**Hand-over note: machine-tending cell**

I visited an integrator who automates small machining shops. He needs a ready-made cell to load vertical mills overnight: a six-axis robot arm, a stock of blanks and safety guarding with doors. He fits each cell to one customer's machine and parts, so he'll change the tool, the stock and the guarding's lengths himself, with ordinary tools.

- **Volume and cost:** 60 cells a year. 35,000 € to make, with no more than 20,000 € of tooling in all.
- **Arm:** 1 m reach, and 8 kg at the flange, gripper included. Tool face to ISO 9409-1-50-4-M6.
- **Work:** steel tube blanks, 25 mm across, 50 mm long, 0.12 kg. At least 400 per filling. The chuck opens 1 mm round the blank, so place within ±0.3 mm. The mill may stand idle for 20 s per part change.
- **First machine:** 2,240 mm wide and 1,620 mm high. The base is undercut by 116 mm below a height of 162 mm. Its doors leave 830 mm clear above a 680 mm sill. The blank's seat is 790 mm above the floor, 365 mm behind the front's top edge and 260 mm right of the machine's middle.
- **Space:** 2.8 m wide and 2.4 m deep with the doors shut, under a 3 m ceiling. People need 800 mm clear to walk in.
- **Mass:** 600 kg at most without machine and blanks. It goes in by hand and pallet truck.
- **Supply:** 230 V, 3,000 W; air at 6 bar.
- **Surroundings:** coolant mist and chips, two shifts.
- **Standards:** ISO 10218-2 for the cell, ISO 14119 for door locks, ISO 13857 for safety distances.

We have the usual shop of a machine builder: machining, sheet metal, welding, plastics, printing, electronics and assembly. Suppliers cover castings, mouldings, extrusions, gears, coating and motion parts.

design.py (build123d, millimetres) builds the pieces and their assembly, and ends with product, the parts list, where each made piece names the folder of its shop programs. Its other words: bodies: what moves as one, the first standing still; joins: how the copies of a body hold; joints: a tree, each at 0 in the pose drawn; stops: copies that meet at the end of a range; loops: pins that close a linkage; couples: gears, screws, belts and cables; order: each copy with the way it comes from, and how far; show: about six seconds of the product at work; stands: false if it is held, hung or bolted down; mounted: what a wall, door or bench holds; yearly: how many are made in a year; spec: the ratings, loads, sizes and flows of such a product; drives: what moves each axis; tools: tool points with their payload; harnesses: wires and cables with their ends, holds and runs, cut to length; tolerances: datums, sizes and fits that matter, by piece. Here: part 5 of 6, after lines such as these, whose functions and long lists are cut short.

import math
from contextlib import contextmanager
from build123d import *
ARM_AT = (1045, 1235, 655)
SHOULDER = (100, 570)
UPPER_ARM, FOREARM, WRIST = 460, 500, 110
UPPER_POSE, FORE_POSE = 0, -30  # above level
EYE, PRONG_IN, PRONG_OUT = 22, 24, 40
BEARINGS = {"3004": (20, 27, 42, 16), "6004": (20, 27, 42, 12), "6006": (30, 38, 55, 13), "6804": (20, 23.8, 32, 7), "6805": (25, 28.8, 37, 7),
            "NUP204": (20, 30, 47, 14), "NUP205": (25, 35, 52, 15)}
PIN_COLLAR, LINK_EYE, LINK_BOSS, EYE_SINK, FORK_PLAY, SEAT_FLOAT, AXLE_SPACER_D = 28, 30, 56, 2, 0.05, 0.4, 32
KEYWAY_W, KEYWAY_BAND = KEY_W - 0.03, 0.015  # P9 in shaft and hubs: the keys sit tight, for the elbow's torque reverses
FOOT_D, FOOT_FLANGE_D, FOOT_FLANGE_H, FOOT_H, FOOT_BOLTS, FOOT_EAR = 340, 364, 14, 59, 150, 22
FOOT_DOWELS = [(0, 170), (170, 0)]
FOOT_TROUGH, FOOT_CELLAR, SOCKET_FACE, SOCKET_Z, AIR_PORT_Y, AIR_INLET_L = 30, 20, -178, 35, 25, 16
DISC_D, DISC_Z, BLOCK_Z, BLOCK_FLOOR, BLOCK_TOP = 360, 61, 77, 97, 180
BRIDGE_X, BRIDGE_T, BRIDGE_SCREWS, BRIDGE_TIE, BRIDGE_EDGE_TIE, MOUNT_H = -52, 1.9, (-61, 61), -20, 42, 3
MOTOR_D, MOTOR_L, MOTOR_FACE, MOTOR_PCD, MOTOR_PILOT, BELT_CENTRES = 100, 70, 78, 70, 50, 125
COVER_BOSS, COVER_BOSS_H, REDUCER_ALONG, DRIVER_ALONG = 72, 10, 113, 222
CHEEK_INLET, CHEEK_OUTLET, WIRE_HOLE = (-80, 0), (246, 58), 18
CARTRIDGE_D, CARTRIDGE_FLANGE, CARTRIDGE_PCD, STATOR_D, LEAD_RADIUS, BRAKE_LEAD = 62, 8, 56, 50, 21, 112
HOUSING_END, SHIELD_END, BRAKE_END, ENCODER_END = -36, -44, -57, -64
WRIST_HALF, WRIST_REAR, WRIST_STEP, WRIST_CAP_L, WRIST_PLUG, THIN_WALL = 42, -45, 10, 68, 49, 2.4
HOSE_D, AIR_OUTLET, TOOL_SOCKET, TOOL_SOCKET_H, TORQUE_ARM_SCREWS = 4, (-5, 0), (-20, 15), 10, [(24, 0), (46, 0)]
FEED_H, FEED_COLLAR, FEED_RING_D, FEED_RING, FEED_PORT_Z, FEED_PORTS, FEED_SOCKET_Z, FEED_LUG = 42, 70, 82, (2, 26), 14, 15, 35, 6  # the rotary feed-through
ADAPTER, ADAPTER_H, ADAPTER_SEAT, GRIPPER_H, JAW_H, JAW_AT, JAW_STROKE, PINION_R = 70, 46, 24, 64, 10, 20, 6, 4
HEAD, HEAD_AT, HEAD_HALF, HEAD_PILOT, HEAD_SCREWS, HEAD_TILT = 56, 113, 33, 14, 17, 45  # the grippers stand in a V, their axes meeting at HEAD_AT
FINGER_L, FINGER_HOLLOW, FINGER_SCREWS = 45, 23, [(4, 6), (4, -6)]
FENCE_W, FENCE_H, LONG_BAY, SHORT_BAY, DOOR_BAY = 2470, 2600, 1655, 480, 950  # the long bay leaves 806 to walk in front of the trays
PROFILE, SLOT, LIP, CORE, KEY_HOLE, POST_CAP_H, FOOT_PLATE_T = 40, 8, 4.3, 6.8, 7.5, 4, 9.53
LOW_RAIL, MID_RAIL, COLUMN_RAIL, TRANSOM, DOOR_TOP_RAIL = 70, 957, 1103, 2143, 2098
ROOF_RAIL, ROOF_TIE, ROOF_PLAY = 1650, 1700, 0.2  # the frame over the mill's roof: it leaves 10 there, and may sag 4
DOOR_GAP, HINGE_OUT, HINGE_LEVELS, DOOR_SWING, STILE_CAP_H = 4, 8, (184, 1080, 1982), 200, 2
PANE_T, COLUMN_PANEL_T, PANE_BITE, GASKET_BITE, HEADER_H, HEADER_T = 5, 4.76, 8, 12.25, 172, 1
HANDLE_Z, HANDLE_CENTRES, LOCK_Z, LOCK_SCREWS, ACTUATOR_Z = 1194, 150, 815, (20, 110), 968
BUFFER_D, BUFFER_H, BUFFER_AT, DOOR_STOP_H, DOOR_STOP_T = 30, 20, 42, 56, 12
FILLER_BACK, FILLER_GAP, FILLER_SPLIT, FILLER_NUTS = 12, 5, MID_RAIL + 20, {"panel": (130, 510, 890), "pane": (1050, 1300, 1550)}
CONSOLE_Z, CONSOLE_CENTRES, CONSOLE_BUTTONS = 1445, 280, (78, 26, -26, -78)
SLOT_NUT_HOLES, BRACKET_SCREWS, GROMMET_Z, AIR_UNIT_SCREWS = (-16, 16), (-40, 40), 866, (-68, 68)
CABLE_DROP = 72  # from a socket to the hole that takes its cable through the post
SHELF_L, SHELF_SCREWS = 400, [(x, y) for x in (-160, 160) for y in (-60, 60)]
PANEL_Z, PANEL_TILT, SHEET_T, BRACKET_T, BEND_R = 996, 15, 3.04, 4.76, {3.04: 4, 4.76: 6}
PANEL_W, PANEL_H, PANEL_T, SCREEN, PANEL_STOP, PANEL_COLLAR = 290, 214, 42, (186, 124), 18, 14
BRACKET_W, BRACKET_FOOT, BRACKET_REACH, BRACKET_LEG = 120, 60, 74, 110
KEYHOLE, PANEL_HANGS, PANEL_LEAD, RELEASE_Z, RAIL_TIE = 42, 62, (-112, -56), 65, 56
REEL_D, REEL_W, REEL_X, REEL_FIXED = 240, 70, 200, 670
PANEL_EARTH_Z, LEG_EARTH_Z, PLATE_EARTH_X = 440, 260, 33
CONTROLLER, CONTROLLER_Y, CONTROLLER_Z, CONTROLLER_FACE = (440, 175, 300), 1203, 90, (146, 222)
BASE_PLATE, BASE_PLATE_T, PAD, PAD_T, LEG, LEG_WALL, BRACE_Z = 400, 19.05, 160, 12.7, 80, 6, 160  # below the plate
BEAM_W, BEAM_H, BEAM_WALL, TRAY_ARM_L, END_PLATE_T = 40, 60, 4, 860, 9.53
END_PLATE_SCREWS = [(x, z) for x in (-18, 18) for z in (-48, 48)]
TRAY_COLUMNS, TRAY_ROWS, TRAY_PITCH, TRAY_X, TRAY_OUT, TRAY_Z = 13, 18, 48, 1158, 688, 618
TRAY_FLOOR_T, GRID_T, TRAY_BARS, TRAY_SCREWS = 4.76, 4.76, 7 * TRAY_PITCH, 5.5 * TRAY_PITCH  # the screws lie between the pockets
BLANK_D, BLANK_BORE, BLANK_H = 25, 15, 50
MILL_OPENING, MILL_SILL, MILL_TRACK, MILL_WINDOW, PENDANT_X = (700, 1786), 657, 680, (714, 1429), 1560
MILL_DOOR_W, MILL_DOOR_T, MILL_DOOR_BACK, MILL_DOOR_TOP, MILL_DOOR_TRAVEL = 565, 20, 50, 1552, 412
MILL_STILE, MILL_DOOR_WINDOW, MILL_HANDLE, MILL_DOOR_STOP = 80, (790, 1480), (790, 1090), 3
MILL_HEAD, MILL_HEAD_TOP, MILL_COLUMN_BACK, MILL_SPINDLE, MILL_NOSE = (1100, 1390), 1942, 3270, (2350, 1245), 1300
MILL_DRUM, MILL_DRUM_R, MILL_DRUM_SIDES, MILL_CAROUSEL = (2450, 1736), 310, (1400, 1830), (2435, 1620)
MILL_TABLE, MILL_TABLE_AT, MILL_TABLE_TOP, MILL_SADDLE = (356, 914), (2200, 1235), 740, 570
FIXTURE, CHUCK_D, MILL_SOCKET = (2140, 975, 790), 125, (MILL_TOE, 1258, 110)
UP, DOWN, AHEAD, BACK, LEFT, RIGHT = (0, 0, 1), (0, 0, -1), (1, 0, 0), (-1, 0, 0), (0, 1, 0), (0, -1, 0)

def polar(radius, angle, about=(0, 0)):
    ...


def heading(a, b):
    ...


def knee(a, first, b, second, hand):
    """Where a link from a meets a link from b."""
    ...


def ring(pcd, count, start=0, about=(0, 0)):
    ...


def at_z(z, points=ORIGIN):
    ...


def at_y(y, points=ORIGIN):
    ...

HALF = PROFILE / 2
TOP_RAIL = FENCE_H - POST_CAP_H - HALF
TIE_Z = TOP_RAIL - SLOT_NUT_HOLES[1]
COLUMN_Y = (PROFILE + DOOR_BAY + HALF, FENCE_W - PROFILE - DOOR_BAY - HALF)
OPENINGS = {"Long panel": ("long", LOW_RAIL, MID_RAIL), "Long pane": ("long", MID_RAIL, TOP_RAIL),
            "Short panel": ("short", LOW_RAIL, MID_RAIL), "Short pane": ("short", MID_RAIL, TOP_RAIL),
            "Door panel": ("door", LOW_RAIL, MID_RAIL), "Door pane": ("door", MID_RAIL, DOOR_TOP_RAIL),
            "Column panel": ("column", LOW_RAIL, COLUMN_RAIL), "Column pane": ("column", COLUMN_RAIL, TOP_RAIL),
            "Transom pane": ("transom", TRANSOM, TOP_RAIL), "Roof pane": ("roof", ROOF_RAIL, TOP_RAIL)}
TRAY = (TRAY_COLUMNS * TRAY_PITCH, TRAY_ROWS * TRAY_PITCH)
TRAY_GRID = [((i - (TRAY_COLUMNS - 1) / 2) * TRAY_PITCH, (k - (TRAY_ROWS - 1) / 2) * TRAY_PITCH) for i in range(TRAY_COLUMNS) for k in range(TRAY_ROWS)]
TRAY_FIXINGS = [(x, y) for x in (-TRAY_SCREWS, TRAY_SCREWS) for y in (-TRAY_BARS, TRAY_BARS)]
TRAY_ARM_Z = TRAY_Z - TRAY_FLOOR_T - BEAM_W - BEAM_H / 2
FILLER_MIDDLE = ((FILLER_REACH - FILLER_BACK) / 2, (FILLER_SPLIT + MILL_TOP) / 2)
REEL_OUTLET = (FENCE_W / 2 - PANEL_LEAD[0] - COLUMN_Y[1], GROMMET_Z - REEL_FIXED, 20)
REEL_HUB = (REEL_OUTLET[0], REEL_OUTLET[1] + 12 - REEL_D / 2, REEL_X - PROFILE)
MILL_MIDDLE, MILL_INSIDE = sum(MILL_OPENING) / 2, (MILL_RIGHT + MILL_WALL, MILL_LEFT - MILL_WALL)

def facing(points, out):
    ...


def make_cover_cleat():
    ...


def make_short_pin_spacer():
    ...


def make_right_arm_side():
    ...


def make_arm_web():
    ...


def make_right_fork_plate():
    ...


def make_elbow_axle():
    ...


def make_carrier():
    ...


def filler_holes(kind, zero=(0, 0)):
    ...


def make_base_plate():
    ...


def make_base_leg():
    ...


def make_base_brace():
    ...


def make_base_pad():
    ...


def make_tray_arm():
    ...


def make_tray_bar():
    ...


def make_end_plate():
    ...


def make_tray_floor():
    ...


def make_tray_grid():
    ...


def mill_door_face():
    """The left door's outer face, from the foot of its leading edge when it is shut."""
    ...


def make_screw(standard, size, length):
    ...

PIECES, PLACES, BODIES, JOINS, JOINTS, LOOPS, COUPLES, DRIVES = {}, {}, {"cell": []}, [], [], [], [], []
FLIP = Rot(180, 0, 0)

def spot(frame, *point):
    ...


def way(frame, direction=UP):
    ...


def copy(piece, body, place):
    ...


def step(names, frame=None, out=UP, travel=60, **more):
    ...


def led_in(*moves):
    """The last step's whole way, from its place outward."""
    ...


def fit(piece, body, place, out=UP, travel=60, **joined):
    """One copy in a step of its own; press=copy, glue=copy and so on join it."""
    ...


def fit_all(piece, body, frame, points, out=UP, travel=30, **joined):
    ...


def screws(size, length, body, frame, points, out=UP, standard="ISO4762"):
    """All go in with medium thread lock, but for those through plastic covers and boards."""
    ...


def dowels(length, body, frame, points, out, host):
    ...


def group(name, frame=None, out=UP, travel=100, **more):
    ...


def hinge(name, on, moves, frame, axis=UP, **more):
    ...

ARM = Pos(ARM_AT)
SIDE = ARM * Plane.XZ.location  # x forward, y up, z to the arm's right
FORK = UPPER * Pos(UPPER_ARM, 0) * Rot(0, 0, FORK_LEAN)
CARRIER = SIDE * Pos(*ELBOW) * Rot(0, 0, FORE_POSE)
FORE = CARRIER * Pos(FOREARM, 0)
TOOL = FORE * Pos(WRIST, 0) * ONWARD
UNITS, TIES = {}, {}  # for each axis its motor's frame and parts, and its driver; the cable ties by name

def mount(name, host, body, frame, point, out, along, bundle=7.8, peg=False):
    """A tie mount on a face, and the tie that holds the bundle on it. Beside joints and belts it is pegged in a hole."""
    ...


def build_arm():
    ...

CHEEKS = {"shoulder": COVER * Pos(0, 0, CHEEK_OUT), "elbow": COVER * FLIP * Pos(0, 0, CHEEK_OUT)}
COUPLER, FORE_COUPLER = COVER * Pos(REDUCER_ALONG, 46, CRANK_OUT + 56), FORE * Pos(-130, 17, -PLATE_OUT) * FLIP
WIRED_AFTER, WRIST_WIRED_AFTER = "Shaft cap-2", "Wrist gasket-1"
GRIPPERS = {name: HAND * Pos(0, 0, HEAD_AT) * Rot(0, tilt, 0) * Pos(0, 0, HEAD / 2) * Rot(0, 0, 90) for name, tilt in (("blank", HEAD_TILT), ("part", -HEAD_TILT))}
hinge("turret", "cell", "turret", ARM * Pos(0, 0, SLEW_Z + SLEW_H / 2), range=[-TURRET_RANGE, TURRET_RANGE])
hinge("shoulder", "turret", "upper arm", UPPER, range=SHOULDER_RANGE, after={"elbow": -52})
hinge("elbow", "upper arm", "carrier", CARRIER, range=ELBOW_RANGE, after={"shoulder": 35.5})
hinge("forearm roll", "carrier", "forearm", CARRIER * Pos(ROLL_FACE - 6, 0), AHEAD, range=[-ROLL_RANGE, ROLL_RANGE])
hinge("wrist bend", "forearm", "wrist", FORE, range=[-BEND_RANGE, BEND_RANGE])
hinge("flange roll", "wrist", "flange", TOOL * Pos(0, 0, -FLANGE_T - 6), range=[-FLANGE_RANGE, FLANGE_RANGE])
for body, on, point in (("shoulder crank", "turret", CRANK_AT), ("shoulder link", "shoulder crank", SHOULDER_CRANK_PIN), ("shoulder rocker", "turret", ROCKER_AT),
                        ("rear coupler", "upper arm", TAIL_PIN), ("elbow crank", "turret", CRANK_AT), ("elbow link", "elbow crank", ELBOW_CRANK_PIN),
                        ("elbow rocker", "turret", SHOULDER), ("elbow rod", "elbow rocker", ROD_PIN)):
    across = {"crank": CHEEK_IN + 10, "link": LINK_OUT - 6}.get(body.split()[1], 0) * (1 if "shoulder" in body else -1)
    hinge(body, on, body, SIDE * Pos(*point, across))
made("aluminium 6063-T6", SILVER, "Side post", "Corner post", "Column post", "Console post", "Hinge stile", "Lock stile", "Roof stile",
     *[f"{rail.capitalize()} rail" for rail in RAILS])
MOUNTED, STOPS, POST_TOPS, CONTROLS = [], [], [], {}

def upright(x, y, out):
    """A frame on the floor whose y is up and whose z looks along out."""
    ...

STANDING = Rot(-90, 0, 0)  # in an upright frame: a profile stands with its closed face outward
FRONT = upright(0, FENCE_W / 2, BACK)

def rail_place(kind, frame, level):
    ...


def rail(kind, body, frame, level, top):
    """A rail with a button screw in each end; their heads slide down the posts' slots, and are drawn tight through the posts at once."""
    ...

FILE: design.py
def filling(name, body, frame, top=FENCE_H):
    kind, low, high = OPENINGS[name]
    middle = frame * Pos(0, (low + high) / 2)
    with group(f"{name.lower()} {len(PLACES.get(name, [])) + 1}", frame, LEFT, top - low):
        pane = fit(name, body, middle * Pos(0, 0, -COLUMN_PANEL_T / 2 if name == "Column panel" else 0))
        step([copy(f"{name} gasket", body, middle)], in_place="wound")
        if high == TOP_RAIL and kind != "roof":
            fit(f"{kind.capitalize()} header", body, frame * Pos(0, high - HALF - 1 - HEADER_H / 2, (PANE_T + HEADER_T) / 2), glue=pane)


def bay(fillings, body, frame, top=FENCE_H):
    """Rails and fillings, from the bottom up. The frame lies midway between the posts, in the plane of their slots."""
    kind, lowest, _ = OPENINGS[fillings[0]]
    rail(kind, body, frame, lowest, top)
    for name in fillings:
        filling(name, body, frame, top)
        rail(kind, body, frame, OPENINGS[name][2], top)


def stand_post(piece, frame):
    POST_TOPS.append((fit(piece, "cell", frame * Pos(0, FOOT_PLATE_T) * STANDING), frame * Pos(0, FENCE_H - POST_CAP_H) * STANDING))


def fit_foot(frame, turn=0, offsets=(0,)):
    MOUNTED.append(fit("Foot plate" if len(offsets) == 1 else "Double foot plate", "cell", frame * STANDING * Rot(0, 0, turn), DOWN))
    screws(12, 40, "cell", frame, [(x, 0, 0) for x in offsets], RIGHT, "ISO10642")


def slot_nut(body, x, y, z, out, top):
    """Slid down the slot that looks along out; gives the frame on the profile's face."""
    face = upright(x, y, out) * Pos(0, z, HALF)
    step([copy("Slot nut", body, face * Pos(0, 0, -LIP))], face, LEFT, top - z + 40)
    return face


def build_door(name, corner, sense):
    """sense: the way along y from the hinges to the lock."""
    gap = corner + sense * (HALF + DOOR_GAP / 2)
    hinge_y, lock_y = corner + sense * (PROFILE + DOOR_GAP), corner + sense * (DOOR_BAY - DOOR_GAP)
    top = DOOR_TOP_RAIL + HALF
    heads = [(0, y, DOOR_GAP / 2 - 0.1) for y in SLOT_NUT_HOLES]
    leaves = [Pos(-HINGE_OUT, gap, z) for z in HINGE_LEVELS]
    hand = name.split()[0].capitalize()
    for z, leaf in zip(HINGE_LEVELS, leaves):
        face = slot_nut("cell", HALF, corner, z, (0, sense, 0), FENCE_H)
        fit(f"{hand} hinge pin leaf", "cell", leaf, (0, sense, 0))
        screws(5, 12, "cell", face, heads, standard="ISO10642")
    with group(name, turn={"at": spot(leaves[0]), "axis": [0, 0, sense], "angle": 90}, path=[[0, 0, 35], [-120, 0, 0]]):
        hinge_stile = fit("Hinge stile", name, upright(HALF, hinge_y, BACK) * Pos(0, LOW_RAIL - HALF) * STANDING)
        lock_stile = fit("Lock stile", name, upright(HALF, lock_y, BACK) * Pos(0, LOW_RAIL - HALF) * STANDING)
        bay(["Door panel", "Door pane"], name, upright(HALF, (hinge_y + lock_y) / 2, BACK), top)
        for z, leaf in zip(HINGE_LEVELS, leaves):
            face = slot_nut(name, HALF, hinge_y, z, (0, -sense, 0), top)
            fit(f"{hand} hinge socket leaf", name, leaf, (0, -sense, 0))
            screws(5, 12, name, face, heads, standard="ISO10642")
        for bar, y in ((hinge_stile, hinge_y), (lock_stile, lock_y)):
            for place in (Pos(HALF, y, top), Pos(HALF, y, LOW_RAIL - HALF) * FLIP):
                fit("Stile cap", name, place, UP, 15, press=bar)
    front = upright(0, lock_y, BACK)
    fit("Handle", name, front * Pos(0, HANDLE_Z))
    screws(8, 35, name, front, [(0, HANDLE_Z + y * HANDLE_CENTRES / 2, 8) for y in (-1, 1)])
    lock = upright(0, lock_y + sense * (PROFILE + DOOR_GAP), BACK) * Pos(0, LOCK_Z)
    fit("Cable bush", "cell", lock * Pos(0, -CABLE_DROP), press="Console post-1" if sense > 0 else "Column post-1")
    case, _ = step([copy("Guard lock", "cell", lock), copy("Guard lock head", "cell", lock)], lock)
    fit_all("One-way screw M5x30", "cell", lock, [(0, y, 10) for y in LOCK_SCREWS], travel=65)
    fit_all("Escape release", "cell", lock, [(0, RELEASE_Z, 0)], DOWN, 60)
    fit("Lock actuator", name, front * Pos(0, ACTUATOR_Z) * Rot(0, 0, 0 if sense > 0 else 180))
    fit_all("One-way screw M5x25", name, front, [(0, ACTUATOR_Z + y, 4) for y in (-22, 22)])
    stop = slot_nut("cell", HALF, lock_y + sense * (PROFILE + DOOR_GAP), MID_RAIL, AHEAD, FENCE_H) * Rot(0, 0, 180 if sense > 0 else 0)
    with group(f"{name} stop", stop, UP, 40):
        fit("Door stop", "cell", stop)
        buffer, = fit_all("Door buffer", "cell", stop, [(BUFFER_AT, 0, BUFFER_H)], DOWN)
    screws(5, 35, "cell", stop, [(0, y, 24) for y in SLOT_NUT_HOLES])
    hinge(name, "cell", name, Pos(-HINGE_OUT, gap, HINGE_LEVELS[1] + 15), (0, 0, sense), range=[0, DOOR_SWING], holds_by="hand")
    STOPS.append({"joint": name, "at": 0, "between": [lock_stile, buffer]})
    CONTROLS[name] = (case, lock)


def tie_screws(faces):
    for face in faces:
        screws(5, 14, "cell", face, [(0, z, SHEET_T) for z in SLOT_NUT_HOLES], standard="ISO7380")

def build_wall(hand, y, out, turn):
    """Its two bays are screwed together each by itself, as they cover each other's key holes."""
    for kind, first, start, length in (("Long", "Corner post", 0, LONG_BAY), ("Short", "Side post", LONG_BAY, SHORT_BAY)):
        with group(f"{hand} {kind.lower()} bay", upright(start, y, out)):
            stand_post(first, upright(start + HALF, y, out))
            stand_post("Side post", upright(start + length - HALF, y, out))
            bay([f"{kind} panel", f"{kind} pane"], "cell", upright(start + length / 2, y, out))
    fit_foot(upright(HALF, y, out), turn)
    fit_foot(upright(LONG_BAY, y, out), offsets=(-HALF, HALF))
    fit_foot(upright(LONG_BAY + SHORT_BAY - HALF, y, out), 90)
    inward = (0, -out[1], 0)
    faces = [slot_nut("cell", LONG_BAY + x, y, TIE_Z, inward, FENCE_H) for x in (-HALF, HALF)]
    fit("Post tie", "cell", upright(LONG_BAY, y, inward) * Pos(0, TIE_Z, HALF))
    tie_screws(faces)
    last = upright(LONG_BAY + SHORT_BAY, y, AHEAD)
    for kind, thick, place in (("panel", SHEET_T, Pos(0, FILLER_SPLIT / 2, -SHEET_T / 2)), ("pane", PANE_T, Pos(*FILLER_MIDDLE))):
        for level in FILLER_NUTS[kind]:
            slot_nut("cell", LONG_BAY + SHORT_BAY - HALF, y, level, AHEAD, FENCE_H)
        step([copy(f"Filler {kind}", "cell", last * Pos(0, 0, thick / 2) * Rot(0, turn, 0) * place)], last)
        screws(5, 14, "cell", last, at_z(thick, filler_holes(kind)), standard="ISO7380")


def close_column(frame):
    """The transoms were drawn tight through the open column. They cover its top rail's key holes, so two ties hold that rail."""
    filling("Column pane", "cell", frame)
    faces = [upright(PROFILE, y + sense * RAIL_TIE, AHEAD) * Pos(0, TOP_RAIL) * Rot(0, 0, sense * 90) for y, sense in zip(COLUMN_Y, (1, -1))]
    with group("column top rail", frame, LEFT, 60):
        fit("Column rail", "cell", rail_place("column", frame, TOP_RAIL))
        for face in faces:
            fit("Slot nut", "cell", face * Pos(0, 0, -LIP), LEFT, 70)
    for y, turn in zip(COLUMN_Y, (Pos(), Pos(0, 0, SHEET_T) * Rot(0, 180, 0))):
        faces.append(slot_nut("cell", HALF, y, TIE_Z, AHEAD, FENCE_H))
        fit("Rail tie", "cell", faces[-1] * turn, way(turn))
    tie_screws(faces)


def close_roof():
    """The frame over the mill's roof. It is screwed together on the floor: a ceiling of 3 m leaves no room to slide its pane down standing posts."""
    x, top, aside = LONG_BAY + SHORT_BAY - HALF, TOP_RAIL + HALF, PROFILE + ROOF_PLAY
    frame, sides, levels = upright(x, FENCE_W / 2, BACK), ((HALF, 1), (FENCE_W - HALF, -1)), (ROOF_TIE, TIE_Z)
    faces = []
    with group("roof frame", frame, UP, 100):
        for y, sense in sides:
            fit("Roof stile", "cell", upright(x, y + sense * aside, BACK) * Pos(0, ROOF_RAIL - HALF) * STANDING)
        bay(["Roof pane"], "cell", frame, top)
        for y, sense in sides:
            for level in levels:
                faces.append(slot_nut("cell", x, y + sense * aside, level, AHEAD, top))
    for y, sense in sides:
        for level in levels:
            faces.append(slot_nut("cell", x, y, level, AHEAD, FENCE_H))
            fit("Post tie", "cell", upright(x, y + sense * aside / 2, AHEAD) * Pos(0, level, HALF))
    tie_screws(faces)


def build_fence():
    for hand, y, out, turn in (("right", HALF, RIGHT, 0), ("left", FENCE_W - HALF, LEFT, 180)):
        with group(f"{hand} wall", upright(0, y, out)):
            build_wall(hand, y, out, turn)
    for piece, y in zip(("Console post", "Column post"), COLUMN_Y):
        with group(piece.lower(), upright(HALF, y, BACK), LEFT, 50):
            stand_post(piece, upright(HALF, y, BACK))
            fit_foot(upright(HALF, y, BACK), -90)
    column = upright(HALF, FENCE_W / 2, BACK)
    bay(["Column panel"], "cell", column)
    face = slot_nut("cell", HALF, COLUMN_Y[1], REEL_FIXED, AHEAD, FENCE_H)
    CONTROLS["reel"] = (fit("Cable reel", "cell", face), face)
    screws(5, 14, "cell", face, [(0, z, 4) for z in SLOT_NUT_HOLES], standard="ISO7380")
    for name, corner, sense in (("right door", HALF, 1), ("left door", FENCE_W - HALF, -1)):
        build_door(name, corner, sense)
        bay(["Transom pane"], "cell", upright(HALF, corner + sense * (HALF + DOOR_BAY / 2), BACK))
    close_column(column)
    close_roof()
    for name, place in POST_TOPS:
        fit("Post cap", "cell", place, press=name)


def build_controls():
    shelf = Pos(PROFILE + 2 + CONTROLLER[0] / 2, CONTROLLER_Y, 0)
    box = upright(PROFILE + 2, CONTROLLER_Y, BACK) * Pos(0, CONTROLLER_Z)
    with group("controller", shelf, AHEAD, 60):
        MOUNTED.append(fit("Controller shelf", "cell", shelf))
        CONTROLS["controller"] = (fit("Controller", "cell", box, LEFT), box)
        screws(6, 12, "cell", shelf, at_z(CONTROLLER_Z - SHEET_T, SHELF_SCREWS), DOWN, "ISO7380")
    console = upright(0, COLUMN_Y[0], BACK) * Pos(0, CONSOLE_Z)
    fit("Cable bush", "cell", console * Pos(0, 11 - CONSOLE_CENTRES / 2 - CABLE_DROP), press="Console post-1")
    stop, _, yellow, green = (console * Pos(0, y, 60) for y in CONSOLE_BUTTONS)
    parts = (("Console", console), ("Console face", console), ("Console yellow button", stop), ("Console stop button", stop * Pos(0, 0, 11)),
             ("Console yellow button", yellow), ("Console green button", green))
    CONTROLS["console"] = (step([copy(piece, "cell", place) for piece, place in parts], console)[0], console)
    screws(5, 25, "cell", console, [(0, y * CONSOLE_CENTRES / 2, 4) for y in (-1, 1)], standard="ISO7380")
    skin = FRONT * Pos(0, 0, COLUMN_PANEL_T / 2 - HALF)
    outlet = skin * Pos(PANEL_LEAD[0], GROMMET_Z, -COLUMN_PANEL_T)
    CONTROLS["grommet"] = (fit("Grommet", "cell", outlet, snap="Column panel-1"), outlet)
    bracket = Pos(HALF - COLUMN_PANEL_T / 2, FENCE_W / 2, PANEL_Z) * Rot(0, 0, 90)
    holder = fit("Panel bracket", "cell", bracket, LEFT)
    bolts = [(x, PANEL_Z - BRACKET_FOOT + 20) for x in BRACKET_SCREWS]
    screws(6, 20, "cell", skin, at_z(BRACKET_T, bolts), standard="ISO7380")
    fit_all("Lock nut", "cell", skin, at_z(-COLUMN_PANEL_T, bolts), DOWN)
    reach, drop = polar(BRACKET_T / 2, PANEL_TILT, polar(PANEL_HANGS, PANEL_TILT - 90, (BRACKET_REACH, 0)))
    panel = skin * Pos(0, PANEL_Z + drop, reach) * Rot(-PANEL_TILT, 0, 0)
    parts = (("Hand panel", panel), ("Hand panel screen", panel), ("Hand panel stop button", panel * Pos(0, PANEL_H / 2 + PANEL_COLLAR - 10, PANEL_STOP) * STANDING))
    case, screen, button = step([copy(piece, "cell", place) for piece, place in parts], panel)
    JOINS.extend([[screen, case, "glue"], [button, case, "press"]])  # both come fitted in the bought unit, the button by a nut
    led_in(way(panel, (0, PANEL_HANGS - KEYHOLE, 0)), way(panel, (0, 0, 60)))
    JOINS.append([case, holder, "rests"])
    CONTROLS["panel"] = (case, panel)


def build_base():
    floor = Pos(ARM_AT[0], ARM_AT[1], 0)
    lying = Rot(90, 0, 0)
    with group("base"):
        plate = fit("Base plate", "cell", ARM * Pos(0, 0, -BASE_PLATE_T))
        legs = []
        for x, y in ring(2 * math.hypot(FOOT_BOLTS, FOOT_BOLTS), 4, 45):
            place = floor * Pos(x, y) * Rot(0, 0, 0 if y > 0 else 180)
            legs.append(fit("Base leg", "cell", place * Pos(0, 0, PAD_T), DOWN, weld=plate))  # MIG fillets, here and below
            MOUNTED.append(fit("Base pad", "cell", place, DOWN, weld=legs[-1]))
        for k in range(4):
            brace = fit("Base brace", "cell", floor * Rot(0, 0, 90 * k) * Pos(FOOT_BOLTS, FOOT_BOLTS - LEG / 2, BRACE_Z) * lying, AHEAD, 100, weld=legs[k])
            JOINS.append([brace, legs[k - 1], "weld"])
    unit = floor * Pos(-FOOT_BOLTS, 0, BRACE_Z + BEAM_H / 2)
    CONTROLS["air"] = (fit("Air unit", "cell", unit, BACK), unit)
    screws(4, 10, "cell", unit, [(0, y, 4) for y in AIR_UNIT_SCREWS], standard="ISO7380")
    dowels(16, "cell", ARM, at_z(0, FOOT_DOWELS), UP, plate)
    for hand, sign in (("right", -1), ("left", 1)):
        out = (0, sign, 0)
        roots = [upright(ARM_AT[0] + x, ARM_AT[1] + sign * (FOOT_BOLTS + LEG / 2), out) * Pos(0, TRAY_ARM_Z) for x in (-FOOT_BOLTS, FOOT_BOLTS)]
        tray = Pos(TRAY_X, ARM_AT[1] + sign * TRAY_OUT, TRAY_Z)
        with group(f"{hand} tray holder", roots[0]):
            bars = [fit("Tray bar", "cell", tray * Pos(-TRAY[0] / 2, y, -TRAY_FLOOR_T - BEAM_W / 2) * upright(0, 0, AHEAD), LEFT) for y in (-TRAY_BARS, TRAY_BARS)]
            for root in roots:
                arm = fit("Tray arm", "cell", root * Pos(0, 0, END_PLATE_T), RIGHT, weld=bars[0])
                JOINS.append([arm, bars[1], "weld"])
                fit("End plate", "cell", root, DOWN, weld=arm)
        for root in roots:
            screws(6, 16, "cell", root, at_z(END_PLATE_T, END_PLATE_SCREWS))
        TRAYS.append((fit("Tray floor", "cell", tray * Pos(0, 0, -TRAY_FLOOR_T)), tray))
        fit("Tray grid", "cell", tray)
        screws(4, 16, "cell", tray, at_z(GRID_T, TRAY_FIXINGS), standard="ISO7380")


def place_work():
    """The blanks, and the mill that they go into."""
    for floor, tray in TRAYS:
        fit_all("Blank", "cell", tray, at_z(0, TRAY_GRID), UP, 10, rests=floor)
    parts = [(name, Pos()) for name in ("base", "enclosure", "window", "track", "head", "tool changer", "cabinet", "pendant")]
    parts += [("saddle", Pos(*MILL_TABLE_AT)), ("table", Pos(*MILL_TABLE_AT)), ("spindle", Pos(*MILL_SPINDLE, MILL_NOSE)), ("carousel", Pos(*MILL_CAROUSEL))]
    parts += [(name, facing([(PENDANT_X, y, z)], BACK)[0]) for name, y, z in (("stop button", 606, 1349), ("start button", 640, 1443), ("hold button", 590, 1443),
                                                                             ("start button", 640, 1123), ("hold button", 590, 1123))]
    mill = [copy(f"Mill {name}", "cell", place) for name, place in parts]
    for body, sign in MILL_DOORS.items():  # the mill works its own doors, once the arm is out
        edge = MILL_MIDDLE + sign * (MILL_DOOR_STOP + MILL_DOOR_TRAVEL)
        leaf = Pos(0, edge + (sign - 1) * MILL_DOOR_W / 2)
        mill += [copy("Mill door", body, leaf), copy("Mill door pane", body, leaf), copy("Mill door handle", body, Pos(0, edge + sign * MILL_STILE / 2))]
        JOINTS.append({"name": body, "type": "slide", "on": "cell", "moves": body, "at": spot(leaf * mill_door_face().location, MILL_DOOR_W / 2, 0, MILL_DOOR_T / 2),
                       "axis": [0, -sign, 0], "range": [0, MILL_DOOR_TRAVEL], "after": ARM_OUT})
        STOPS.extend({"joint": body, "at": at, "between": [mill[-3], "Mill track-1"]} for at in (0, MILL_DOOR_TRAVEL))
    MOUNTED.append(step(mill, Pos(0, 0, 1), AHEAD, 400)[0])  # its beacon stands in front of the roof frame


TRAYS, MILL_DOORS = [], {"right mill door": -1, "left mill door": 1}
ARM_OUT = {"shoulder": 9, "forearm roll": 90, "wrist bend": -110, "elbow": -76, "turret": 20}  # jogged out of the mill, one axis after the other
ARM_PARKED = {"shoulder": 80, "elbow": -102, "wrist bend": -45}
build_base()
with group("arm", ARM):
    build_arm()
for x in (-FOOT_BOLTS, FOOT_BOLTS):
    screws(12, 30, "cell", ARM, [(x, y, FOOT_FLANGE_H) for y in (-FOOT_BOLTS, FOOT_BOLTS)])
    led_in([0, 0, 35], [2 * x, 0, 0])
build_fence()
build_controls()

# ======== Wiring
# 230 V, 16 A: the site's cord goes to the controller's inlet, switch and fuse.
# 48 V (BUS48): four feeds, to the turret, shoulder and elbow drivers and to the chain of three wrist drivers. Each has a 12 A time-lag fuse in the
#   controller, and AWG16 and 13 A contacts all the way. A large axis draws 12 A at rated torque and full speed, and twice that for a second at its peak.
# 24 V (+24V), fused at 2 A on each of the two CAN buses: the drivers' logic and the encoders. It stays on through every stop.
# 24 V (SAFE24), fused at 3 A on each bus: the only supply of the brake coils, the gate drivers and both grippers. It comes through the safety relay.
# Stop: at a stop button, the mill's too, or an open guard lock the drives slow down. After 0.5 s the relay opens the contactor ahead of the 48 V supply
#   and SAFE24, so that the bridges are off and the brakes shut whatever the firmware does. The brake chopper stays on the feeds.
# Freeing a person: with the selector at "release" and the enabling switch held, SAFE24 comes back without 48 V, and the hand panel opens one brake or gripper at a time.
# Each driver has a 12 A fuse, gives 10 A without end and 19 A for a second, and feeds its motor (J3), brake (J4) and encoder (J5) through that axis's leads.
# Zero is taught once: with the setting pins in axes 1 to 3, and a straight edge across the flats of axes 4 to 6.
# 24 V, 1.5 A: console, hand panel (through its reel) and both guard locks (control loom), and the blow-off valve (valve cable).
# Machine cable, 17 cores: two-channel stop each way (8) and guard (4); common, cycle start, cycle done, clamp, clamped.
# Earth: from the controller's terminal to studs on the arm's foot, the base, the column panel and the fence.
# Air: the site's hose goes to the air unit; a 4 mm hose runs from there with the looms to the wrist, and on through the feed-through to the nozzle.
# Through axes 1, 4 and 5 the wires are fine-stranded torsion wire, laid loose and greased, so that each twists by itself: 980 degrees a metre
#   at most, on the stretch that lies along axis 1, where the thickest bears 1710 and a CAN pair 1110.
#   The hose bears 500 and takes 480 in axis 4. In axis 1 it lies outside the foot's tie, and turns in its rotary inlet.

HARNESSES = []


def end(on, by, frame, point, out, **more):
    return {"on": on, "by": by, "at": spot(frame, *point), "out": way(frame, out), **more}


def socket(axis, ref):
    return {"board": UNITS[axis]["board"], "ref": ref, "fitted_in_place": True, **({"amps": 13} if ref in ("J1", "J2") else {})}  # Mini-Fit Plus HCS contacts


def via(frame, *points):
    return [spot(frame, *point) for point in points]


def ties(*names):
    return {name: TIES[name] for name in names}


def tied(*run):
    return {"via": run, "cover": "ties"}


def feed(start, finish, amps, first=1):
    return [[net, f"{start}.{first + k}", f"{finish}.{1 + k}", f"AWG16 PTFE flex {colour}", amps] for k, (net, colour) in enumerate((("BUS48", "red"), ("GND", "black")))]


def control(start, finish, first=3):
    return [[net, f"{start}.{first + k}", f"{finish}.{3 + k}", f"AWG22 PTFE flex {colour}", amps]
            for k, (net, colour, amps) in enumerate((("+24V", "orange", 1.4), ("SAFE24", "yellow", 2.5)))]


def can(start, finish, first=5, last=5, apart=1):
    return {"kind": "2x0.14 twisted pair robot cable", "d": 1.8, "from": start, "to": finish,
            "cores": [[net, str(first + k), str(last + apart * k), colour, 0.05] for k, (net, colour) in enumerate((("CANH", "white"), ("CANL", "blue")))]}


def hose(start, finish):
    return {"kind": "PU hose 4x2.5", "d": HOSE_D, "from": start, "to": finish}


def leads(axis, outlets, size, amps):
    """The stator's, the brake's and the encoder's lead. outlets: where and which way they leave the motor."""
    unit = UNITS[axis]
    stator, brake, encoder = ({part: end(unit[part], "lead", unit["frame"], point, out, pitch=0.1), ref: socket(axis, ref)}
                              for part, ref, (point, out) in zip(("stator", "brake", "encoder"), ("J3", "J4", "J5"), outlets))

    def cores(nets, colours):
        return enumerate(zip(nets.split(), colours.split()), 1)

    signals = [[net, str(k), str(k), colour, 0.05] for k, (net, colour) in cores("+3V3 GND SCK MISO MOSI CS", "red black orange violet white blue")]
    return [{"ends": stator, "wires": [[net, f"J3.{k}", f"stator.{k}", f"{size} {colour}", amps] for k, (net, colour) in cores("U V W", "brown black grey")]},
            {"ends": brake, "wires": [[net, f"J4.{k}", f"brake.{k}", f"AWG26 PTFE {colour}", 0.45] for k, (net, colour) in cores("SAFE24 BRAKE", "red blue")]},
            {"ends": encoder, "cables": [{"kind": "6x0.05 screened PTFE cable", "d": 2.6, "from": "J5", "to": "encoder", "cores": signals}]}]  # screen on GND


def servo_leads(axis, outlets, holds, runs):
    stator, brake, encoder = leads(axis, outlets, "AWG16 PTFE", 10)
    HARNESSES.append({"name": f"{axis.capitalize()} leads", "after": WIRED_AFTER, "ends": stator["ends"] | brake["ends"] | encoder["ends"], "holds": holds,
                      "runs": runs, "wires": stator["wires"] + brake["wires"], "cables": encoder["cables"]})


def cartridge_leads(axis, *runs, tie=None, after=WIRED_AFTER):
    """Each lead is threaded by itself, and gets its housing afterwards. In a tie they lie side by side."""
    outlets = [((*polar(LEAD_RADIUS, a), z), DOWN) for a, z in ((90, -32), (BRAKE_LEAD, BRAKE_END), (180 - BRAKE_LEAD, ENCODER_END))]
    for lead, aside in zip(leads(axis, outlets, "AWG18 PTFE", 5), (-2.6, 0, 2.2)):
        holds = {"tie": {**tie, "at": tuple(Vector(tie["at"]) + Vector(way(SIDE)) * aside)}} if tie else {}
        HARNESSES.append({"name": f"{axis.capitalize()} {next(iter(lead['ends']))} lead", "after": after, "holds": holds,
                          "runs": [run for run in runs if run[0] in lead["ends"] or run[-1] in lead["ends"]], **lead})


def servo_outlets(angles, slant):
    """The encoder's cable leaves at a slant."""
    return [((*polar(r, a), z), (*polar(1, a + turn), 0)) for (r, z, turn), a in zip(((MOTOR_D / 2, -34, 0), (46, -51, 0), (40, -63, slant)), angles)]


def wire_motors():
    holds = {"tie": {"tie": "Long standoff-4", "at": spot(ARM, -91, 34, 172), "along": UP},
             "bridge": {"tie": "Cable bridge-1", "at": spot(ARM, BRIDGE_X - 14, BRIDGE_EDGE_TIE, BLOCK_TOP + 1), "along": (0, -0.28, 0.96)}}
    servo_leads("turret", servo_outlets((35, 22, 28), -40), holds, [
        ["stator", 95, *via(ARM, (-66, 27, 130), (-60, 36, 150), (-72, 34, 164)), "tie"],
        ["brake", 110, *via(ARM, (-72, 20, 112), (-62, 24, 130), (-58, 34, 150), (-72, 32, 164)), "tie"],
        ["encoder", 118, *via(ARM, (-74, 16, 102), (-60, 24, 122), (-60, 38, 150)), "bridge"],
        ["tie", 80, *via(ARM, (-95, 38, 200), (-112, 32, 212)), "J3"],
        ["tie", 55, *via(ARM, (-89, 32, 196), (-93, 24, 202)), "J4"],
        ["bridge", 90, *via(ARM, (-76, 32, 197), (-92, 4, 204)), "J5"]])
    for axis, cheek_frame in CHEEKS.items():
        servo_leads(axis, servo_outlets((-60, -75, -85), 60), {"low": TIES[f"{axis} motor"], "high": TIES[f"{axis} driver"]}, [
            ["stator", 60, "low"], ["brake", 70, "low"], ["encoder", 90, *via(cheek_frame, (-7, -49, -4), (-4, -51, 5), (14, -66, 10)), "low"],
            ["low", 135, *via(cheek_frame, (REDUCER_ALONG, -78, 8)), "high"],
            ["high", 145, *via(cheek_frame, (214, -50, 30), (220, -36, 44)), "J3"],
            ["high", 145, *via(cheek_frame, (204, -46, 24), (198, -28, 36)), "J4"],
            ["high", 145, *via(cheek_frame, (208, -44, 28), (202, -4, 38)), "J5"]])
    cartridge_leads("forearm roll",
                    ["stator", 150, *via(CARRIER, (96, 21, 0), (60, 2, -8), (40, -4, -8)), "tie"],
                    ["brake", 130, *via(CARRIER, (96, 19, 8), (60, 7, -5), (40, 0, -6)), "tie"],
                    ["encoder", 120, *via(CARRIER, (60, -3, -8), (40, -8, -7)), "tie"],
                    ["tie", 90, *via(CARRIER, (-28, -8, -22), (-48, 14, -26)), "J3"],
                    ["tie", 60, *via(CARRIER, (-26, -6, -16), (-32, 4, -17)), "J4"],
                    ["tie", 85, *via(CARRIER, (-27, -6, -12), (-34, 18, 0)), "J5"], tie=TIES["roll leads"])
    cartridge_leads("wrist bend",
                    ["stator", 150, *via(FORE, (-180, 21, -6), (-200, 10, -20), (-240, -20, 0)), "J3"],
                    ["brake", 100, *via(FORE, (-188, 20, -6), (-210, 0, -12)), "J4"],
                    ["encoder", 105, *via(FORE, (-186, 28, -18), (-218, 20, -4)), "J5"])
    wrist, posts = UNITS["flange roll"]["board_frame"], UNITS["flange roll"]["posts"]
    cartridge_leads("flange roll",
                    ["stator", 150, *via(FORE, (4, 21, 0)), *via(wrist, (-8, 28, -12), (-14, 36, 2), (-10, 32, 28)), "J3"],
                    ["brake", 120, *via(FORE, (4, 19, 8)), *via(wrist, (12, 26, -12), (18, 36, 2), (23, 28, 18)), "J4"],
                    ["encoder", 145, *via(wrist, (28, 12, -12), (36, 16, 2), (33, 12, 26), (29, -4, 38)), "J5"], after=WRIST_WIRED_AFTER)


def wire_arm():
    """Three looms, which part at plugs and push-in unions under the right cover and the left forearm cover."""
    right, left = CHEEKS.values()
    inside = SOCKET_FACE + 10
    contacts = ring(18, 12, 15, (0, SOCKET_Z)) + ring(9, 4, 45, (0, SOCKET_Z))

    def union(number, frame, out):
        return end(f"Hose coupler-{number}", "fitting", frame, (14 * out[0], 0, 6), out)

    def wrist_feed(out, **more):
        return {"by": "XT30", "at": spot(right, 150, 74, 26), "out": way(right, out), "body": "turret", "fitted_in_place": True, **more}

    ends = {"socket": end("Arm socket-1", "ferrule", ARM, (inside, 0, SOCKET_Z), AHEAD,  # crimp contacts, pushed in from behind
                          pins={str(k): spot(ARM, inside, y, z) for k, (y, z) in enumerate(contacts, 1)}),
            "inlet": end("Air inlet-1", "fitting", ARM, (SOCKET_FACE + AIR_INLET_L, AIR_PORT_Y, SOCKET_Z), AHEAD),
            "union": union(2, COUPLER, BACK), "wrist feed": wrist_feed(BACK, mates="Arm loom.feed"), "turret out": socket("turret", "J2"),
            **{f"{axis} in": socket(axis, "J1") for axis in ("turret", "shoulder", "elbow")}}
    holds = ties("foot", "block right", "shoulder low", "shoulder middle", "shoulder high", "block left", "elbow low", "elbow middle", "elbow high")
    holds["bridge"] = {"tie": "Cable bridge-1", "at": spot(ARM, BRIDGE_X, BRIDGE_TIE, BLOCK_TOP + BRIDGE_T + 5), "along": (-0.6, -0.8, 0)}
    holds["cellar"] = {"at": spot(ARM, -62, 2, 12), "along": AHEAD}  # the hose joins the wires here, untied
    HARNESSES.append({"name": "Turret loom", "after": WIRED_AFTER, "ends": ends, "holds": holds, "runs": [
        ["socket", 90, *via(ARM, (-125, 2, 16)), "foot"],
        ["inlet", 113, *via(ARM, (-143, 24, 30), (-118, 21, 14), (-88, 14, 10)), "cellar"],
        ["foot", 23, "cellar", 338, *via(ARM, (-35, 0, 8), (-6, 0, 20), (0, 0, 50), (2, 1, 172), (-14, -4, 194)), "bridge"],
        ["bridge", 120, *via(ARM, (-80, -44, 190), (-112, -44, 204), (-130, -33, 215)), "turret in"],
        ["bridge", 100, *via(ARM, (-52, -56, 187), (-35, -73, 187)), "block right"],
        tied("block right", 160, *via(right, (CHEEK_INLET[0], 3, -16), (CHEEK_INLET[0], 0, 2), (-80, 28, 20), (-66, 58, 12)), "shoulder low"),
        tied("shoulder low", 115, "shoulder middle"),
        ["shoulder low", 150, *via(right, (10, 70, 24), (60, 58, 40)), "union"],
        ["shoulder middle", 80, "wrist feed"],
        tied("shoulder middle", 120, "shoulder high"),
        ["shoulder high", 150, *via(right, (216, 48, 36), (231, 33, 50)), "shoulder in"],
        ["bridge", 185, *via(ARM, (-72, -32, 194), (-84, -18, 196), (-72, 8, 192), (-46, 56, 187)), "block left"],
        tied("turret out", 185, *via(ARM, (-112, -16, 213), (-92, -4, 202), (-70, 20, 192), (-40, 68, 187)), "block left"),
        tied("block left", 160, *via(left, (CHEEK_INLET[0], -3, -16), (CHEEK_INLET[0], 0, 2), (-80, 28, 16), (-66, 58, 10)), "elbow low"),
        tied("elbow low", 115, "elbow middle"),
        tied("elbow middle", 120, "elbow high"),
        ["elbow high", 150, *via(left, (216, 48, 36), (231, 33, 50)), "elbow in"]],
        "wires": [wire for k, load in enumerate(("turret in", "shoulder in", "elbow in", "wrist feed")) for wire in feed("socket", load, 10, 2 * k + 1)]
        + control("socket", "turret in", 9) + control("turret out", "elbow in") + control("socket", "shoulder in", 11),
        "cables": [can("socket", "turret in", 13), can("turret out", "elbow in"), can("socket", "shoulder in", 15), hose("inlet", "union")]})

    ends = {"feed": wrist_feed(AHEAD, mates="Turret loom.wrist feed"), "union": union(2, COUPLER, AHEAD), "forearm union": union(1, FORE_COUPLER, BACK),
            "shoulder out": socket("shoulder", "J2"), "roll in": socket("forearm roll", "J1"), "roll out": socket("forearm roll", "J2"),
            "bend in": socket("wrist bend", "J1")}
    HARNESSES.append({"name": "Arm loom", "after": WIRED_AFTER, "ends": ends, "holds": ties("cheek", "arm side", "fork", "carrier", "carrier floor", "box"), "runs": [
        ["feed", 130, *via(right, (200, 76, 38), (236, 68, 34)), "cheek"],
        ["union", 165, *via(right, (190, 60, 44), (232, 64, 38)), "cheek"],
        ["shoulder out", 150, *via(right, (234, 42, 52), (*CHEEK_OUTLET, 30)), "cheek"],
        {"via": ["cheek", 225, *via(SIDE, (66, 505, 74), (120, 470, 66)), "arm side"], "cover": "braid"},
        {"via": ["arm side", 280, *via(FORK, (-340, 0, 62), (-120, 0, 62)), "fork"], "cover": "braid"},
        ["fork", 220, *via(FORK, (-55, 0, 72), (-24, 0, 82), (0, 0, 60), (0, 0, 28)), *via(CARRIER, (4, 12, -4)), "carrier"],
        ["carrier", 100, *via(CARRIER, (-60, 30, 4)), "roll in"],
        ["carrier", 110, *via(CARRIER, (-44, 18, -8), (-34, 0, 2)), "carrier floor"],
        ["roll out", 110, *via(CARRIER, (-40, 22, 18), (-26, -8, 10)), "carrier floor"],
        ["carrier floor", 355, *via(CARRIER, (52, -4, 3), (84, 0, 0), (200, 0, 0)), "box"],
        ["box", 110, *via(FORE, (-232, -12, -24), (-256, 16, -18)), "bend in"],
        ["box", 130, *via(FORE, (-215, -20, -34), (-185, 6, -58)), "forearm union"]],
        "wires": feed("feed", "roll in", 10) + control("shoulder out", "roll in") + feed("roll out", "bend in", 8) + control("roll out", "bend in"),
        "cables": [can("shoulder out", "roll in"), can("roll out", "bend in"), hose("union", "forearm union")]})

    wrist, posts = UNITS["flange roll"]["board_frame"], UNITS["flange roll"]["posts"]
    holds = {"forearm": TIES["forearm"] | {"after": WIRED_AFTER}}
    holds["wrist"] = {"tie": posts[0], "at": spot(wrist, -22, -29, -6), "along": way(wrist, (0, -0.8, 0.6))}
    HARNESSES.append({"name": "Wrist loom", "after": WRIST_WIRED_AFTER, "holds": holds,
                      "ends": {"bend out": socket("wrist bend", "J2") | {"after": WIRED_AFTER}, "flange in": socket("flange roll", "J1")}, "runs": [
        ["bend out", 200, *via(FORE, (-240, 14, -30), (-190, -8, -60)), "forearm"],
        ["forearm", 215, *via(FORE, (-22, -3, -76), (-2, -4, -56), (-2, -4, -34), (-20, -12, -18), (-42, -21, -18)), "wrist"],
        ["wrist", 75, *via(wrist, (-22, -36, 4), (-26, -35, 26), (-20, -29, 37)), "flange in"]],
        "wires": feed("bend out", "flange in", 5) + control("bend out", "flange in"), "cables": [can("bend out", "flange in")]})
    outlet = end("Air outlet-1", "fitting", FORE, *at_y(AIR_INLET_L - WRIST_HALF, [AIR_OUTLET]), LEFT)
    HARNESSES.append({"name": "Wrist hose", "after": "Tool socket-1", "cables": [hose("union", "outlet")],
                      "ends": {"union": union(1, FORE_COUPLER, AHEAD) | {"after": WIRED_AFTER}, "outlet": outlet},
                      "runs": [["union", 230, *via(FORE, (-70, 18, -68), (-25, 22, -78), (-3, 14, -76), (1, 3, -54), (0, 2, -26), (-4, -10, -4)), "outlet"]]})


def wire_tool():
    """24 V, CAN and air leave the arm under the wrist, and cross the flange's turn in the tool's feed-through."""
    wrist, posts = UNITS["flange roll"]["board_frame"], UNITS["flange roll"]["posts"]

    def cable(start, finish):
        cores = zip(("SAFE24", "CANH", "GND", "CANL"), ("brown", "white", "blue", "black"), (1.2, 0.05, 1.2, 0.05))
        return [{"kind": "2x2x0.14 twisted pair cable", "d": 3, "from": start, "to": finish,
                 "cores": [[net, str(k), str(k), colour, amps] for k, (net, colour, amps) in enumerate(cores, 1)]}]

    def plug(number, frame, out):
        return end(f"Gripper-{number}", "M8 4", frame, (32 * out[0], 0, 30), out, exit=way(frame, DOWN))

    holds = {"wrist": {"tie": posts[2], "at": spot(wrist, 22, -29, -6), "along": way(wrist, (0, -0.8, 0.6)), "after": WRIST_WIRED_AFTER}}
    HARNESSES.append({"name": "Tool lead", "after": "Tool socket-1", "holds": holds,
                      "ends": {"driver": socket("flange roll", "J2") | {"after": WRIST_WIRED_AFTER},
                               "socket": end("Tool socket-1", "lead", FORE, *at_y(AIR_INLET_L - WRIST_HALF, [TOOL_SOCKET]), LEFT, pitch=0.1)}, "runs": [
        ["driver", 70, *via(wrist, (12, -30, 36), (20, -36, 20), (20, -36, 4)), "wrist"],
        ["wrist", 65, *via(FORE, (-41, -18, 18), (-32, -4, 15), (-22, -10, 15)), "socket"]],
        "wires": [["GND", "driver.2", "socket.3", "AWG26 PTFE blue", 1.2], ["SAFE24", "driver.4", "socket.1", "AWG26 PTFE brown", 1.2]],
        "cables": [can("driver", "socket", last=2, apart=2)]})
    mouth = -WRIST_HALF - TOOL_SOCKET_H
    HARNESSES.append({"name": "Tool cable", "after": "Finger-4", "cables": cable("wrist", "ring"), "runs": [["wrist", 140, "ring"]],
                      "ends": {"wrist": end("Tool socket-1", "M8 4", FORE, *at_y(mouth, [TOOL_SOCKET]), RIGHT, exit=way(TOOL)),
                               "ring": end("Feed-through ring-1", "M8 4", TOOL, (-FEED_PORTS, mouth, FEED_PORT_Z), RIGHT, exit=way(TOOL, DOWN))}})
    HARNESSES.append({"name": "Tool hose", "after": "Finger-4", "cables": [hose("wrist", "ring")],
                      "ends": {"wrist": end("Air outlet-1", "fitting", FORE, *at_y(-WRIST_HALF - 12, [AIR_OUTLET]), RIGHT),
                               "ring": end("Air fitting-1", "fitting", TOOL, (FEED_PORTS, -WRIST_HALF - 12, FEED_PORT_Z), RIGHT)},
                      "runs": [["wrist", 160, *via(FORE, (20, -76, -3), (100, -76, -12)), "ring"]]})
    HARNESSES.append({"name": "Gripper lead", "after": "Finger-4", "holds": ties("neck"), "cables": cable("shaft", "gripper"),
                      "ends": {"shaft": end("Feed-through shaft-1", "M8 4", TOOL, (0, FEED_COLLAR / 2 + TOOL_SOCKET_H, FEED_SOCKET_Z), LEFT, exit=way(TOOL)),
                               "gripper": plug(1, GRIPPERS["blank"], AHEAD)},
                      "runs": [["shaft", 70, "neck", 105, "gripper"]]})
    HARNESSES.append({"name": "Gripper link", "after": "Finger-4", "ends": {name: plug(k, frame, BACK) for k, (name, frame) in enumerate(GRIPPERS.items(), 1)},
                      "runs": [["blank", 85, "part"]], "cables": cable("blank", "part")})


wire_motors()
wire_arm()
wire_tool()

def wire_cell():
    """The cables outside the arm. They leave the controller's rear, and run along its top and the back of the column panel."""
    (controller, box), (air, unit), (hand_panel, panel), (reel, reel_frame) = (CONTROLS[name] for name in ("controller", "air", "panel", "reel"))
    panel_cable = {"kind": "8x2x0.14 screened twisted pair cable", "d": 7.5, "amps": 0.5}  # 24 V twice, stop 4, enabling 4, Ethernet 4
    depth, _, height = CONTROLLER
    back = FRONT * Pos(0, 0, -HALF - COLUMN_PANEL_T / 2)

    def port(by, x, y):
        return end(controller, by, box, (x, y, -depth), DOWN)

    def ready_made(name, start, finish, runs, holds=(), after=None, **cable):
        HARNESSES.append({"name": name, "after": after or last, "ends": {"from": start, "to": finish}, "holds": ties(*holds), "runs": runs,
                          "cables": [{"from": "from", "to": "to", **cable}]})

    mount("leg", "Base leg-3", "cell", ARM, (-FOOT_BOLTS - LEG / 2, 20 - FOOT_BOLTS, -250), BACK, UP, 13)
    mount("hose", "Base leg-2", "cell", ARM, (-FOOT_BOLTS - LEG / 2, FOOT_BOLTS - 25, -180), BACK, UP, 4)
    mount("controller", controller, "cell", box, (0, height, 70 - depth), LEFT, UP, 14)
    for name, level in (("panel low", 540), ("panel high", 680)):
        mount(name, "Column panel-1", "cell", back, (0, level, 0), DOWN, LEFT, 14)
    for name, x, level, along in (("right door tie", 110, 770, AHEAD), ("left door tie", -110, 770, BACK), ("console tie", 110, 880, (0.6, 0.8, 0))):
        mount(name, "Column panel-1", "cell", back, (x, level, 0), DOWN, along, 5)
    mount("post", "Console post-1", "cell", FRONT, (FENCE_W / 2 - COLUMN_Y[0] + 12, 1060, -PROFILE), DOWN, LEFT, 5)
    for name, brace, x in (("rear brace", "Base brace-3", -FOOT_BOLTS), ("front brace", "Base brace-1", FOOT_BOLTS)):
        mount(name, brace, "cell", Pos(), (ARM_AT[0] + x, MILL_SOCKET[1], BRACE_Z - BEAM_H / 2), DOWN, AHEAD, 8)
    studs = {}
    for name, frame, point, out, leaves in (("arm", ARM, (SOCKET_FACE, -AIR_PORT_Y, SOCKET_Z), BACK, RIGHT),
                                            ("base", ARM, (-FOOT_BOLTS - LEG / 2, -FOOT_BOLTS - 20, LEG_EARTH_Z - ARM_AT[2]), BACK, DOWN),
                                            ("panel", back, (0, PANEL_EARTH_Z, 0), DOWN, BACK),
                                            ("fence", Pos(HALF, COLUMN_Y[0]), (PLATE_EARTH_X, 0, FOOT_PLATE_T), UP, AHEAD)):
        last = fit_all("Earth stud", "cell", frame, [point], out)[0]
        studs[name] = end(last, "ring M4", frame, Vector(point) + Vector(out) * 4, leaves, row=way(frame, out))
    terminals = {f"{name} terminal": port("ferrule", x, y) for name, x, y in zip(studs, (66, 66, -72, 66), (190, 150, 270, 30))}
    ways = {"arm": via(ARM, (-250, -100, -300), (-222, -90, -10), (-200, -75, 32)), "base": via(box, (66, 150, -depth - 220)),
            "panel": via(box, (-72, height + 4, -depth - 25), (-72, height + 4, -80)), "fence": via(Pos(), (505, 1115, 118), (470, 1098, 112), (280, 1080, 85), (140, 1022, 28))}
    HARNESSES.append({"name": "Earth wires", "after": last, "ends": studs | terminals,
                      "runs": [[f"{name} terminal", length, *ways[name], name] for name, length in zip(studs, (750, 405, 580, 520))],
                      "wires": [["PE", f"{name} terminal.1", f"{name}.1", "4 mm2 green-yellow"] for name in studs]})
    ready_made("Arm cable", port("M23 19", 0, 70), end("Arm socket-1", "M23 19", ARM, (SOCKET_FACE - 20, 0, SOCKET_Z), BACK, exit=DOWN),
               [["from", 440, "leg"], ["leg", 320, "to"]], ["leg"], kind="8x1.5 + 4x0.34 + 2x2x0.25 screened robot cable", d=13, amps=10)
    ready_made("Machine cable", port("M12 17", CONTROLLER_Y - MILL_SOCKET[1], 35), end("Mill base-1", "M12 17", Pos(), MILL_SOCKET, BACK),
               [["from", 380, "rear brace", 310, "front brace", 565, "to"]], ["rear brace", "front brace"], "Mill base-1", kind="17x0.14 screened control cable", d=8, amps=0.2)
    ready_made("Panel lead", end(reel, "lead", reel_frame, REEL_OUTLET, DOWN), end(hand_panel, "M12 17", panel, (*PANEL_LEAD, 0), DOWN, fitted_in_place=True),
               [["from", 115, spot(CONTROLS["grommet"][1]), "to"]], **panel_cable)  # the rest of its 5 m is on the reel
    ready_made("Valve cable", port("M8 4", -60, 110), end(air, "M8 4", unit, (-20, -40, 24), BACK), [["from", 365, *via(box, (-60, 110, -depth - 220)), "to"]], kind="4x0.25 sensor cable", d=4.5, amps=0.2)
    ready_made("Air hose", end(air, "fitting", unit, (-20, 40, 40), BACK), end("Air inlet-1", "fitting", ARM, (SOCKET_FACE - 12, AIR_PORT_Y, SOCKET_Z), BACK),
               [["from", 285, *via(unit, (-50, 80, 130)), "hose"], ["hose", 295, *via(ARM, (-245, 70, -10)), "to"]], ["hose"], kind="PU hose 4x2.5", d=4)
    ends = {"reel": end(reel, "M12 17", reel_frame, Vector(REEL_HUB) - Vector(REEL_W / 2, 0, 0), BACK),
            "console": end(CONTROLS["console"][0], "M12 12", CONTROLS["console"][1], (0, 11 - CONSOLE_CENTRES / 2, 30), RIGHT, fitted_in_place=True)}
    ends.update({name: end(CONTROLS[name][0], "M12 8", CONTROLS[name][1], (0, 0, 30), RIGHT, fitted_in_place=True) for name in ("right door", "left door")})
    kinds = {"M12 17": panel_cable, "M12 12": {"kind": "12x0.14 control cable", "d": 5.6, "amps": 0.2}, "M12 8": {"kind": "8x0.25 control cable", "d": 5, "amps": 0.5}}
    cables = [{"from": f"{name} port", "to": name, **kinds[ends[name]["by"]]} for name in ends]
    ports = {f"{name} port": port(ends[name]["by"], x, 230) | {"fitted_in_place": True, "keyed": "coding pins"} for name, x in zip(ends, (-15, 15, 45, -45))}

    def through_post(name, level):
        return via(CONTROLS[name][1], (0, level, -PROFILE - 20), (0, level, -PROFILE), (0, level, 0))

    HARNESSES.append({"name": "Control loom", "after": last, "ends": ends | ports, "cables": cables,
                      "holds": ties("controller", "panel low", "panel high", "right door tie", "left door tie", "console tie", "post"), "runs": [
        *[[name, 270, *via(box, (0, height - 20, -depth - 85)), "controller"] for name in ports],
        tied("controller", 470, "panel low"),
        tied("panel low", 145, "panel high"),
        ["panel high", 270, *via(reel_frame, (-250, 90, 60), (-250, 95, 130)), "reel"],
        *[["panel high", 165, f"{name} tie"] for name in ("right door", "left door")],
        *[[f"{name} tie", 255, *through_post(name, -CABLE_DROP), name] for name in ("right door", "left door")],
        ["panel high", 245, "console tie"],
        ["console tie", 240, "post"],
        ["post", 305, *through_post("console", 11 - CONSOLE_CENTRES / 2 - CABLE_DROP), "console"]]})


wire_cell()
place_work()

# At the joint: motor torque x belt x 80 x 0.7. The large drives' peak is the driver's, at twice the rated current; the wrist's is the reducer's.
for axis, rated, peak, speed in (("turret", 140, 280, 150), ("shoulder", 218, 420, 70), ("elbow", 140, 280, 130),
                                 ("forearm roll", 27, 43, 300), ("wrist bend", 27, 43, 300), ("flange roll", 27, 43, 400)):
    DRIVES.append({"joint": axis, "by": [UNITS[axis]["stator"], UNITS[axis]["rotor"]], "rated": rated, "peak": peak, "speed": speed, "brake": True})


def over(x, y, z, toward, gripper="blank"):
    """The joint values that bring a gripper's finger tips to a point from straight above, with the flange leaning toward that heading.

    Leaning in or out, they reach from 275 to 1175 off the turret's axis. The pockets lie from 281 to 1167, and the fixture at 1125."""
    lean = (WRIST + FEED_H + HEAD_AT) * math.sin(math.radians(HEAD_TILT))
    plan = polar(-lean, toward, (x, y))
    wrist = (math.dist(plan, ARM_AT[:2]), z + FINGER_L + JAW_H + GRIPPER_H - 6 + HEAD / 2 + lean - ARM_AT[2])
    elbow = knee(SHOULDER, UPPER_ARM, wrist, FOREARM, 1)
    turret, upper, fore = heading(ARM_AT, plan), heading(SHOULDER, elbow), heading(elbow, wrist)
    # the flange's axis and the plumb line, as the forearm sees them
    axis, plumb = (Vector(v).rotate(Axis.Z, -turret).rotate(Axis.Y, fore).rotate(Axis.X, -90) for v in ((*polar(1, toward), -1), DOWN))
    roll = math.degrees(math.atan(axis.Z / axis.Y))
    bend = heading((0, 0), tuple(axis.rotate(Axis.X, -roll)))
    plumb = plumb.rotate(Axis.X, -roll).rotate(Axis.Z, -bend) * (1 if gripper == "blank" else -1)
    angles = {"turret": turret, "shoulder": upper - UPPER_POSE, "elbow": fore - upper - FORE_POSE + UPPER_POSE,
              "forearm roll": roll, "wrist bend": bend, "flange roll": heading((0, 0), (-plumb.Z, plumb.Y))}
    return {joint: round(angle, 2) for joint, angle in angles.items()}


# A blank bears on the two edges of each finger's hollow.
JAW_GRIPS = round(math.sqrt((BLANK_D**2 - FINGER_HOLLOW**2) / 4 + (JAW_AT - 10)**2) - (JAW_AT - 10), 1)
NEXT_BLANK = (TRAY_X - TRAY_PITCH, ARM_AT[1] - TRAY_OUT + 2.5 * TRAY_PITCH)
PICK_LEAN, GRIP_H = -30, BLANK_H - 20
DRAWN_IN = {**over(*NEXT_BLANK, 800, PICK_LEAN), "turret": 0}


def dowelled(points):
    return {"general": "ISO 2768-mK", "features": [{"at": spot(Pos(point)), "size": "H7", "position": 0.025} for point in points]}


def in_turret_stack(seat, face, *registers, position=0.04):
    """The four pieces between the slewing ring and the reducer hold its cup to 0.2 along the axis; it may float 0.5."""
    return {"general": "ISO 2768-mK", "datums": [seat],
            "features": [{"at": face, "place": 0.05}, *[{"at": point, "size": size, "position": position} for point, size in registers]]}


def centring(seat, face, on_ring, on_reducer, size):
    """Disc and hub: the register for the reducer is cut in one set-up with that for the slewing ring."""
    return in_turret_stack(seat, face, (on_ring, size), (on_reducer, size), position=0.025) | {"datums": [seat, on_ring]}


def faced(within, datum, *faces):
    return {"general": "ISO 2768-mK", "datums": [datum], "features": [{"at": face, "place": within} for face in faces]}


def sleeve_faced(size, length):
    """With its spacer and washers to 0.02 each, and bearings that are never over width, a pivot's stack is 47.96 at most and its fork 47.96 at least."""
    r = sum(BEARINGS[size][:2]) / 4
    return faced(0.02, (r, 0, 0), (r, 0, length))


def seat_floors(point, half, size="6004", sink=EYE_SINK):
    _, _, d, width = BEARINGS[size]
    return [(point[0], point[1] + d / 2 - 1, z) for z in (half - sink - width, sink + width + SEAT_FLOAT - half)]


def prongs(along, half=PRONG_IN):
    return [(along, 14, z) for z in (half, -half)]


def keyed(radius, *keyways):
    """Each keyway's width is held from one of its flanks to the other."""
    near, far = ([spot(Rot(0, 0, angle), radius, hand * KEYWAY_W / 2, z) for z, angle in keyways] for hand in (1, -1))
    return faced(KEYWAY_BAND, near[0], *far) | {"datums": near}


def copies(piece, shape):
    return [place * shape for place in PLACES[piece]]


if __name__ == "__main__":
    assembly = Compound(children=[
        *copies("Base plate", make_base_plate()),  # Base plate
        *copies("Base leg", make_base_leg()),  # Base leg
        *copies("Base pad", make_base_pad()),  # Base pad
        *copies("Base brace", make_base_brace()),  # Base brace
        *copies("Tray bar", make_tray_bar()),  # Tray bar
        *copies("Tray arm", make_tray_arm()),  # Tray arm
        *copies("End plate", make_end_plate()),  # End plate
        *copies("Tray floor", make_tray_floor()),  # Tray floor
        *copies("Tray grid", make_tray_grid()),  # Tray grid
        *copies("Countersunk screw M4x8", make_screw("ISO10642", 4, 8)),  # Countersunk screw M4x8
        *copies("Cover cleat", make_cover_cleat()),  # Cover cleat
        *copies("Arm web", make_arm_web()),  # Arm web
        *copies("Right arm side", make_right_arm_side()),  # Right arm side
        *copies("Right fork plate", make_right_fork_plate()),  # Right fork plate
        *copies("Carrier", make_carrier()),  # Carrier
        *copies("Short pin spacer", make_short_pin_spacer()),  # Short pin spacer
        *copies("Elbow axle", make_elbow_axle()),  # Elbow axle
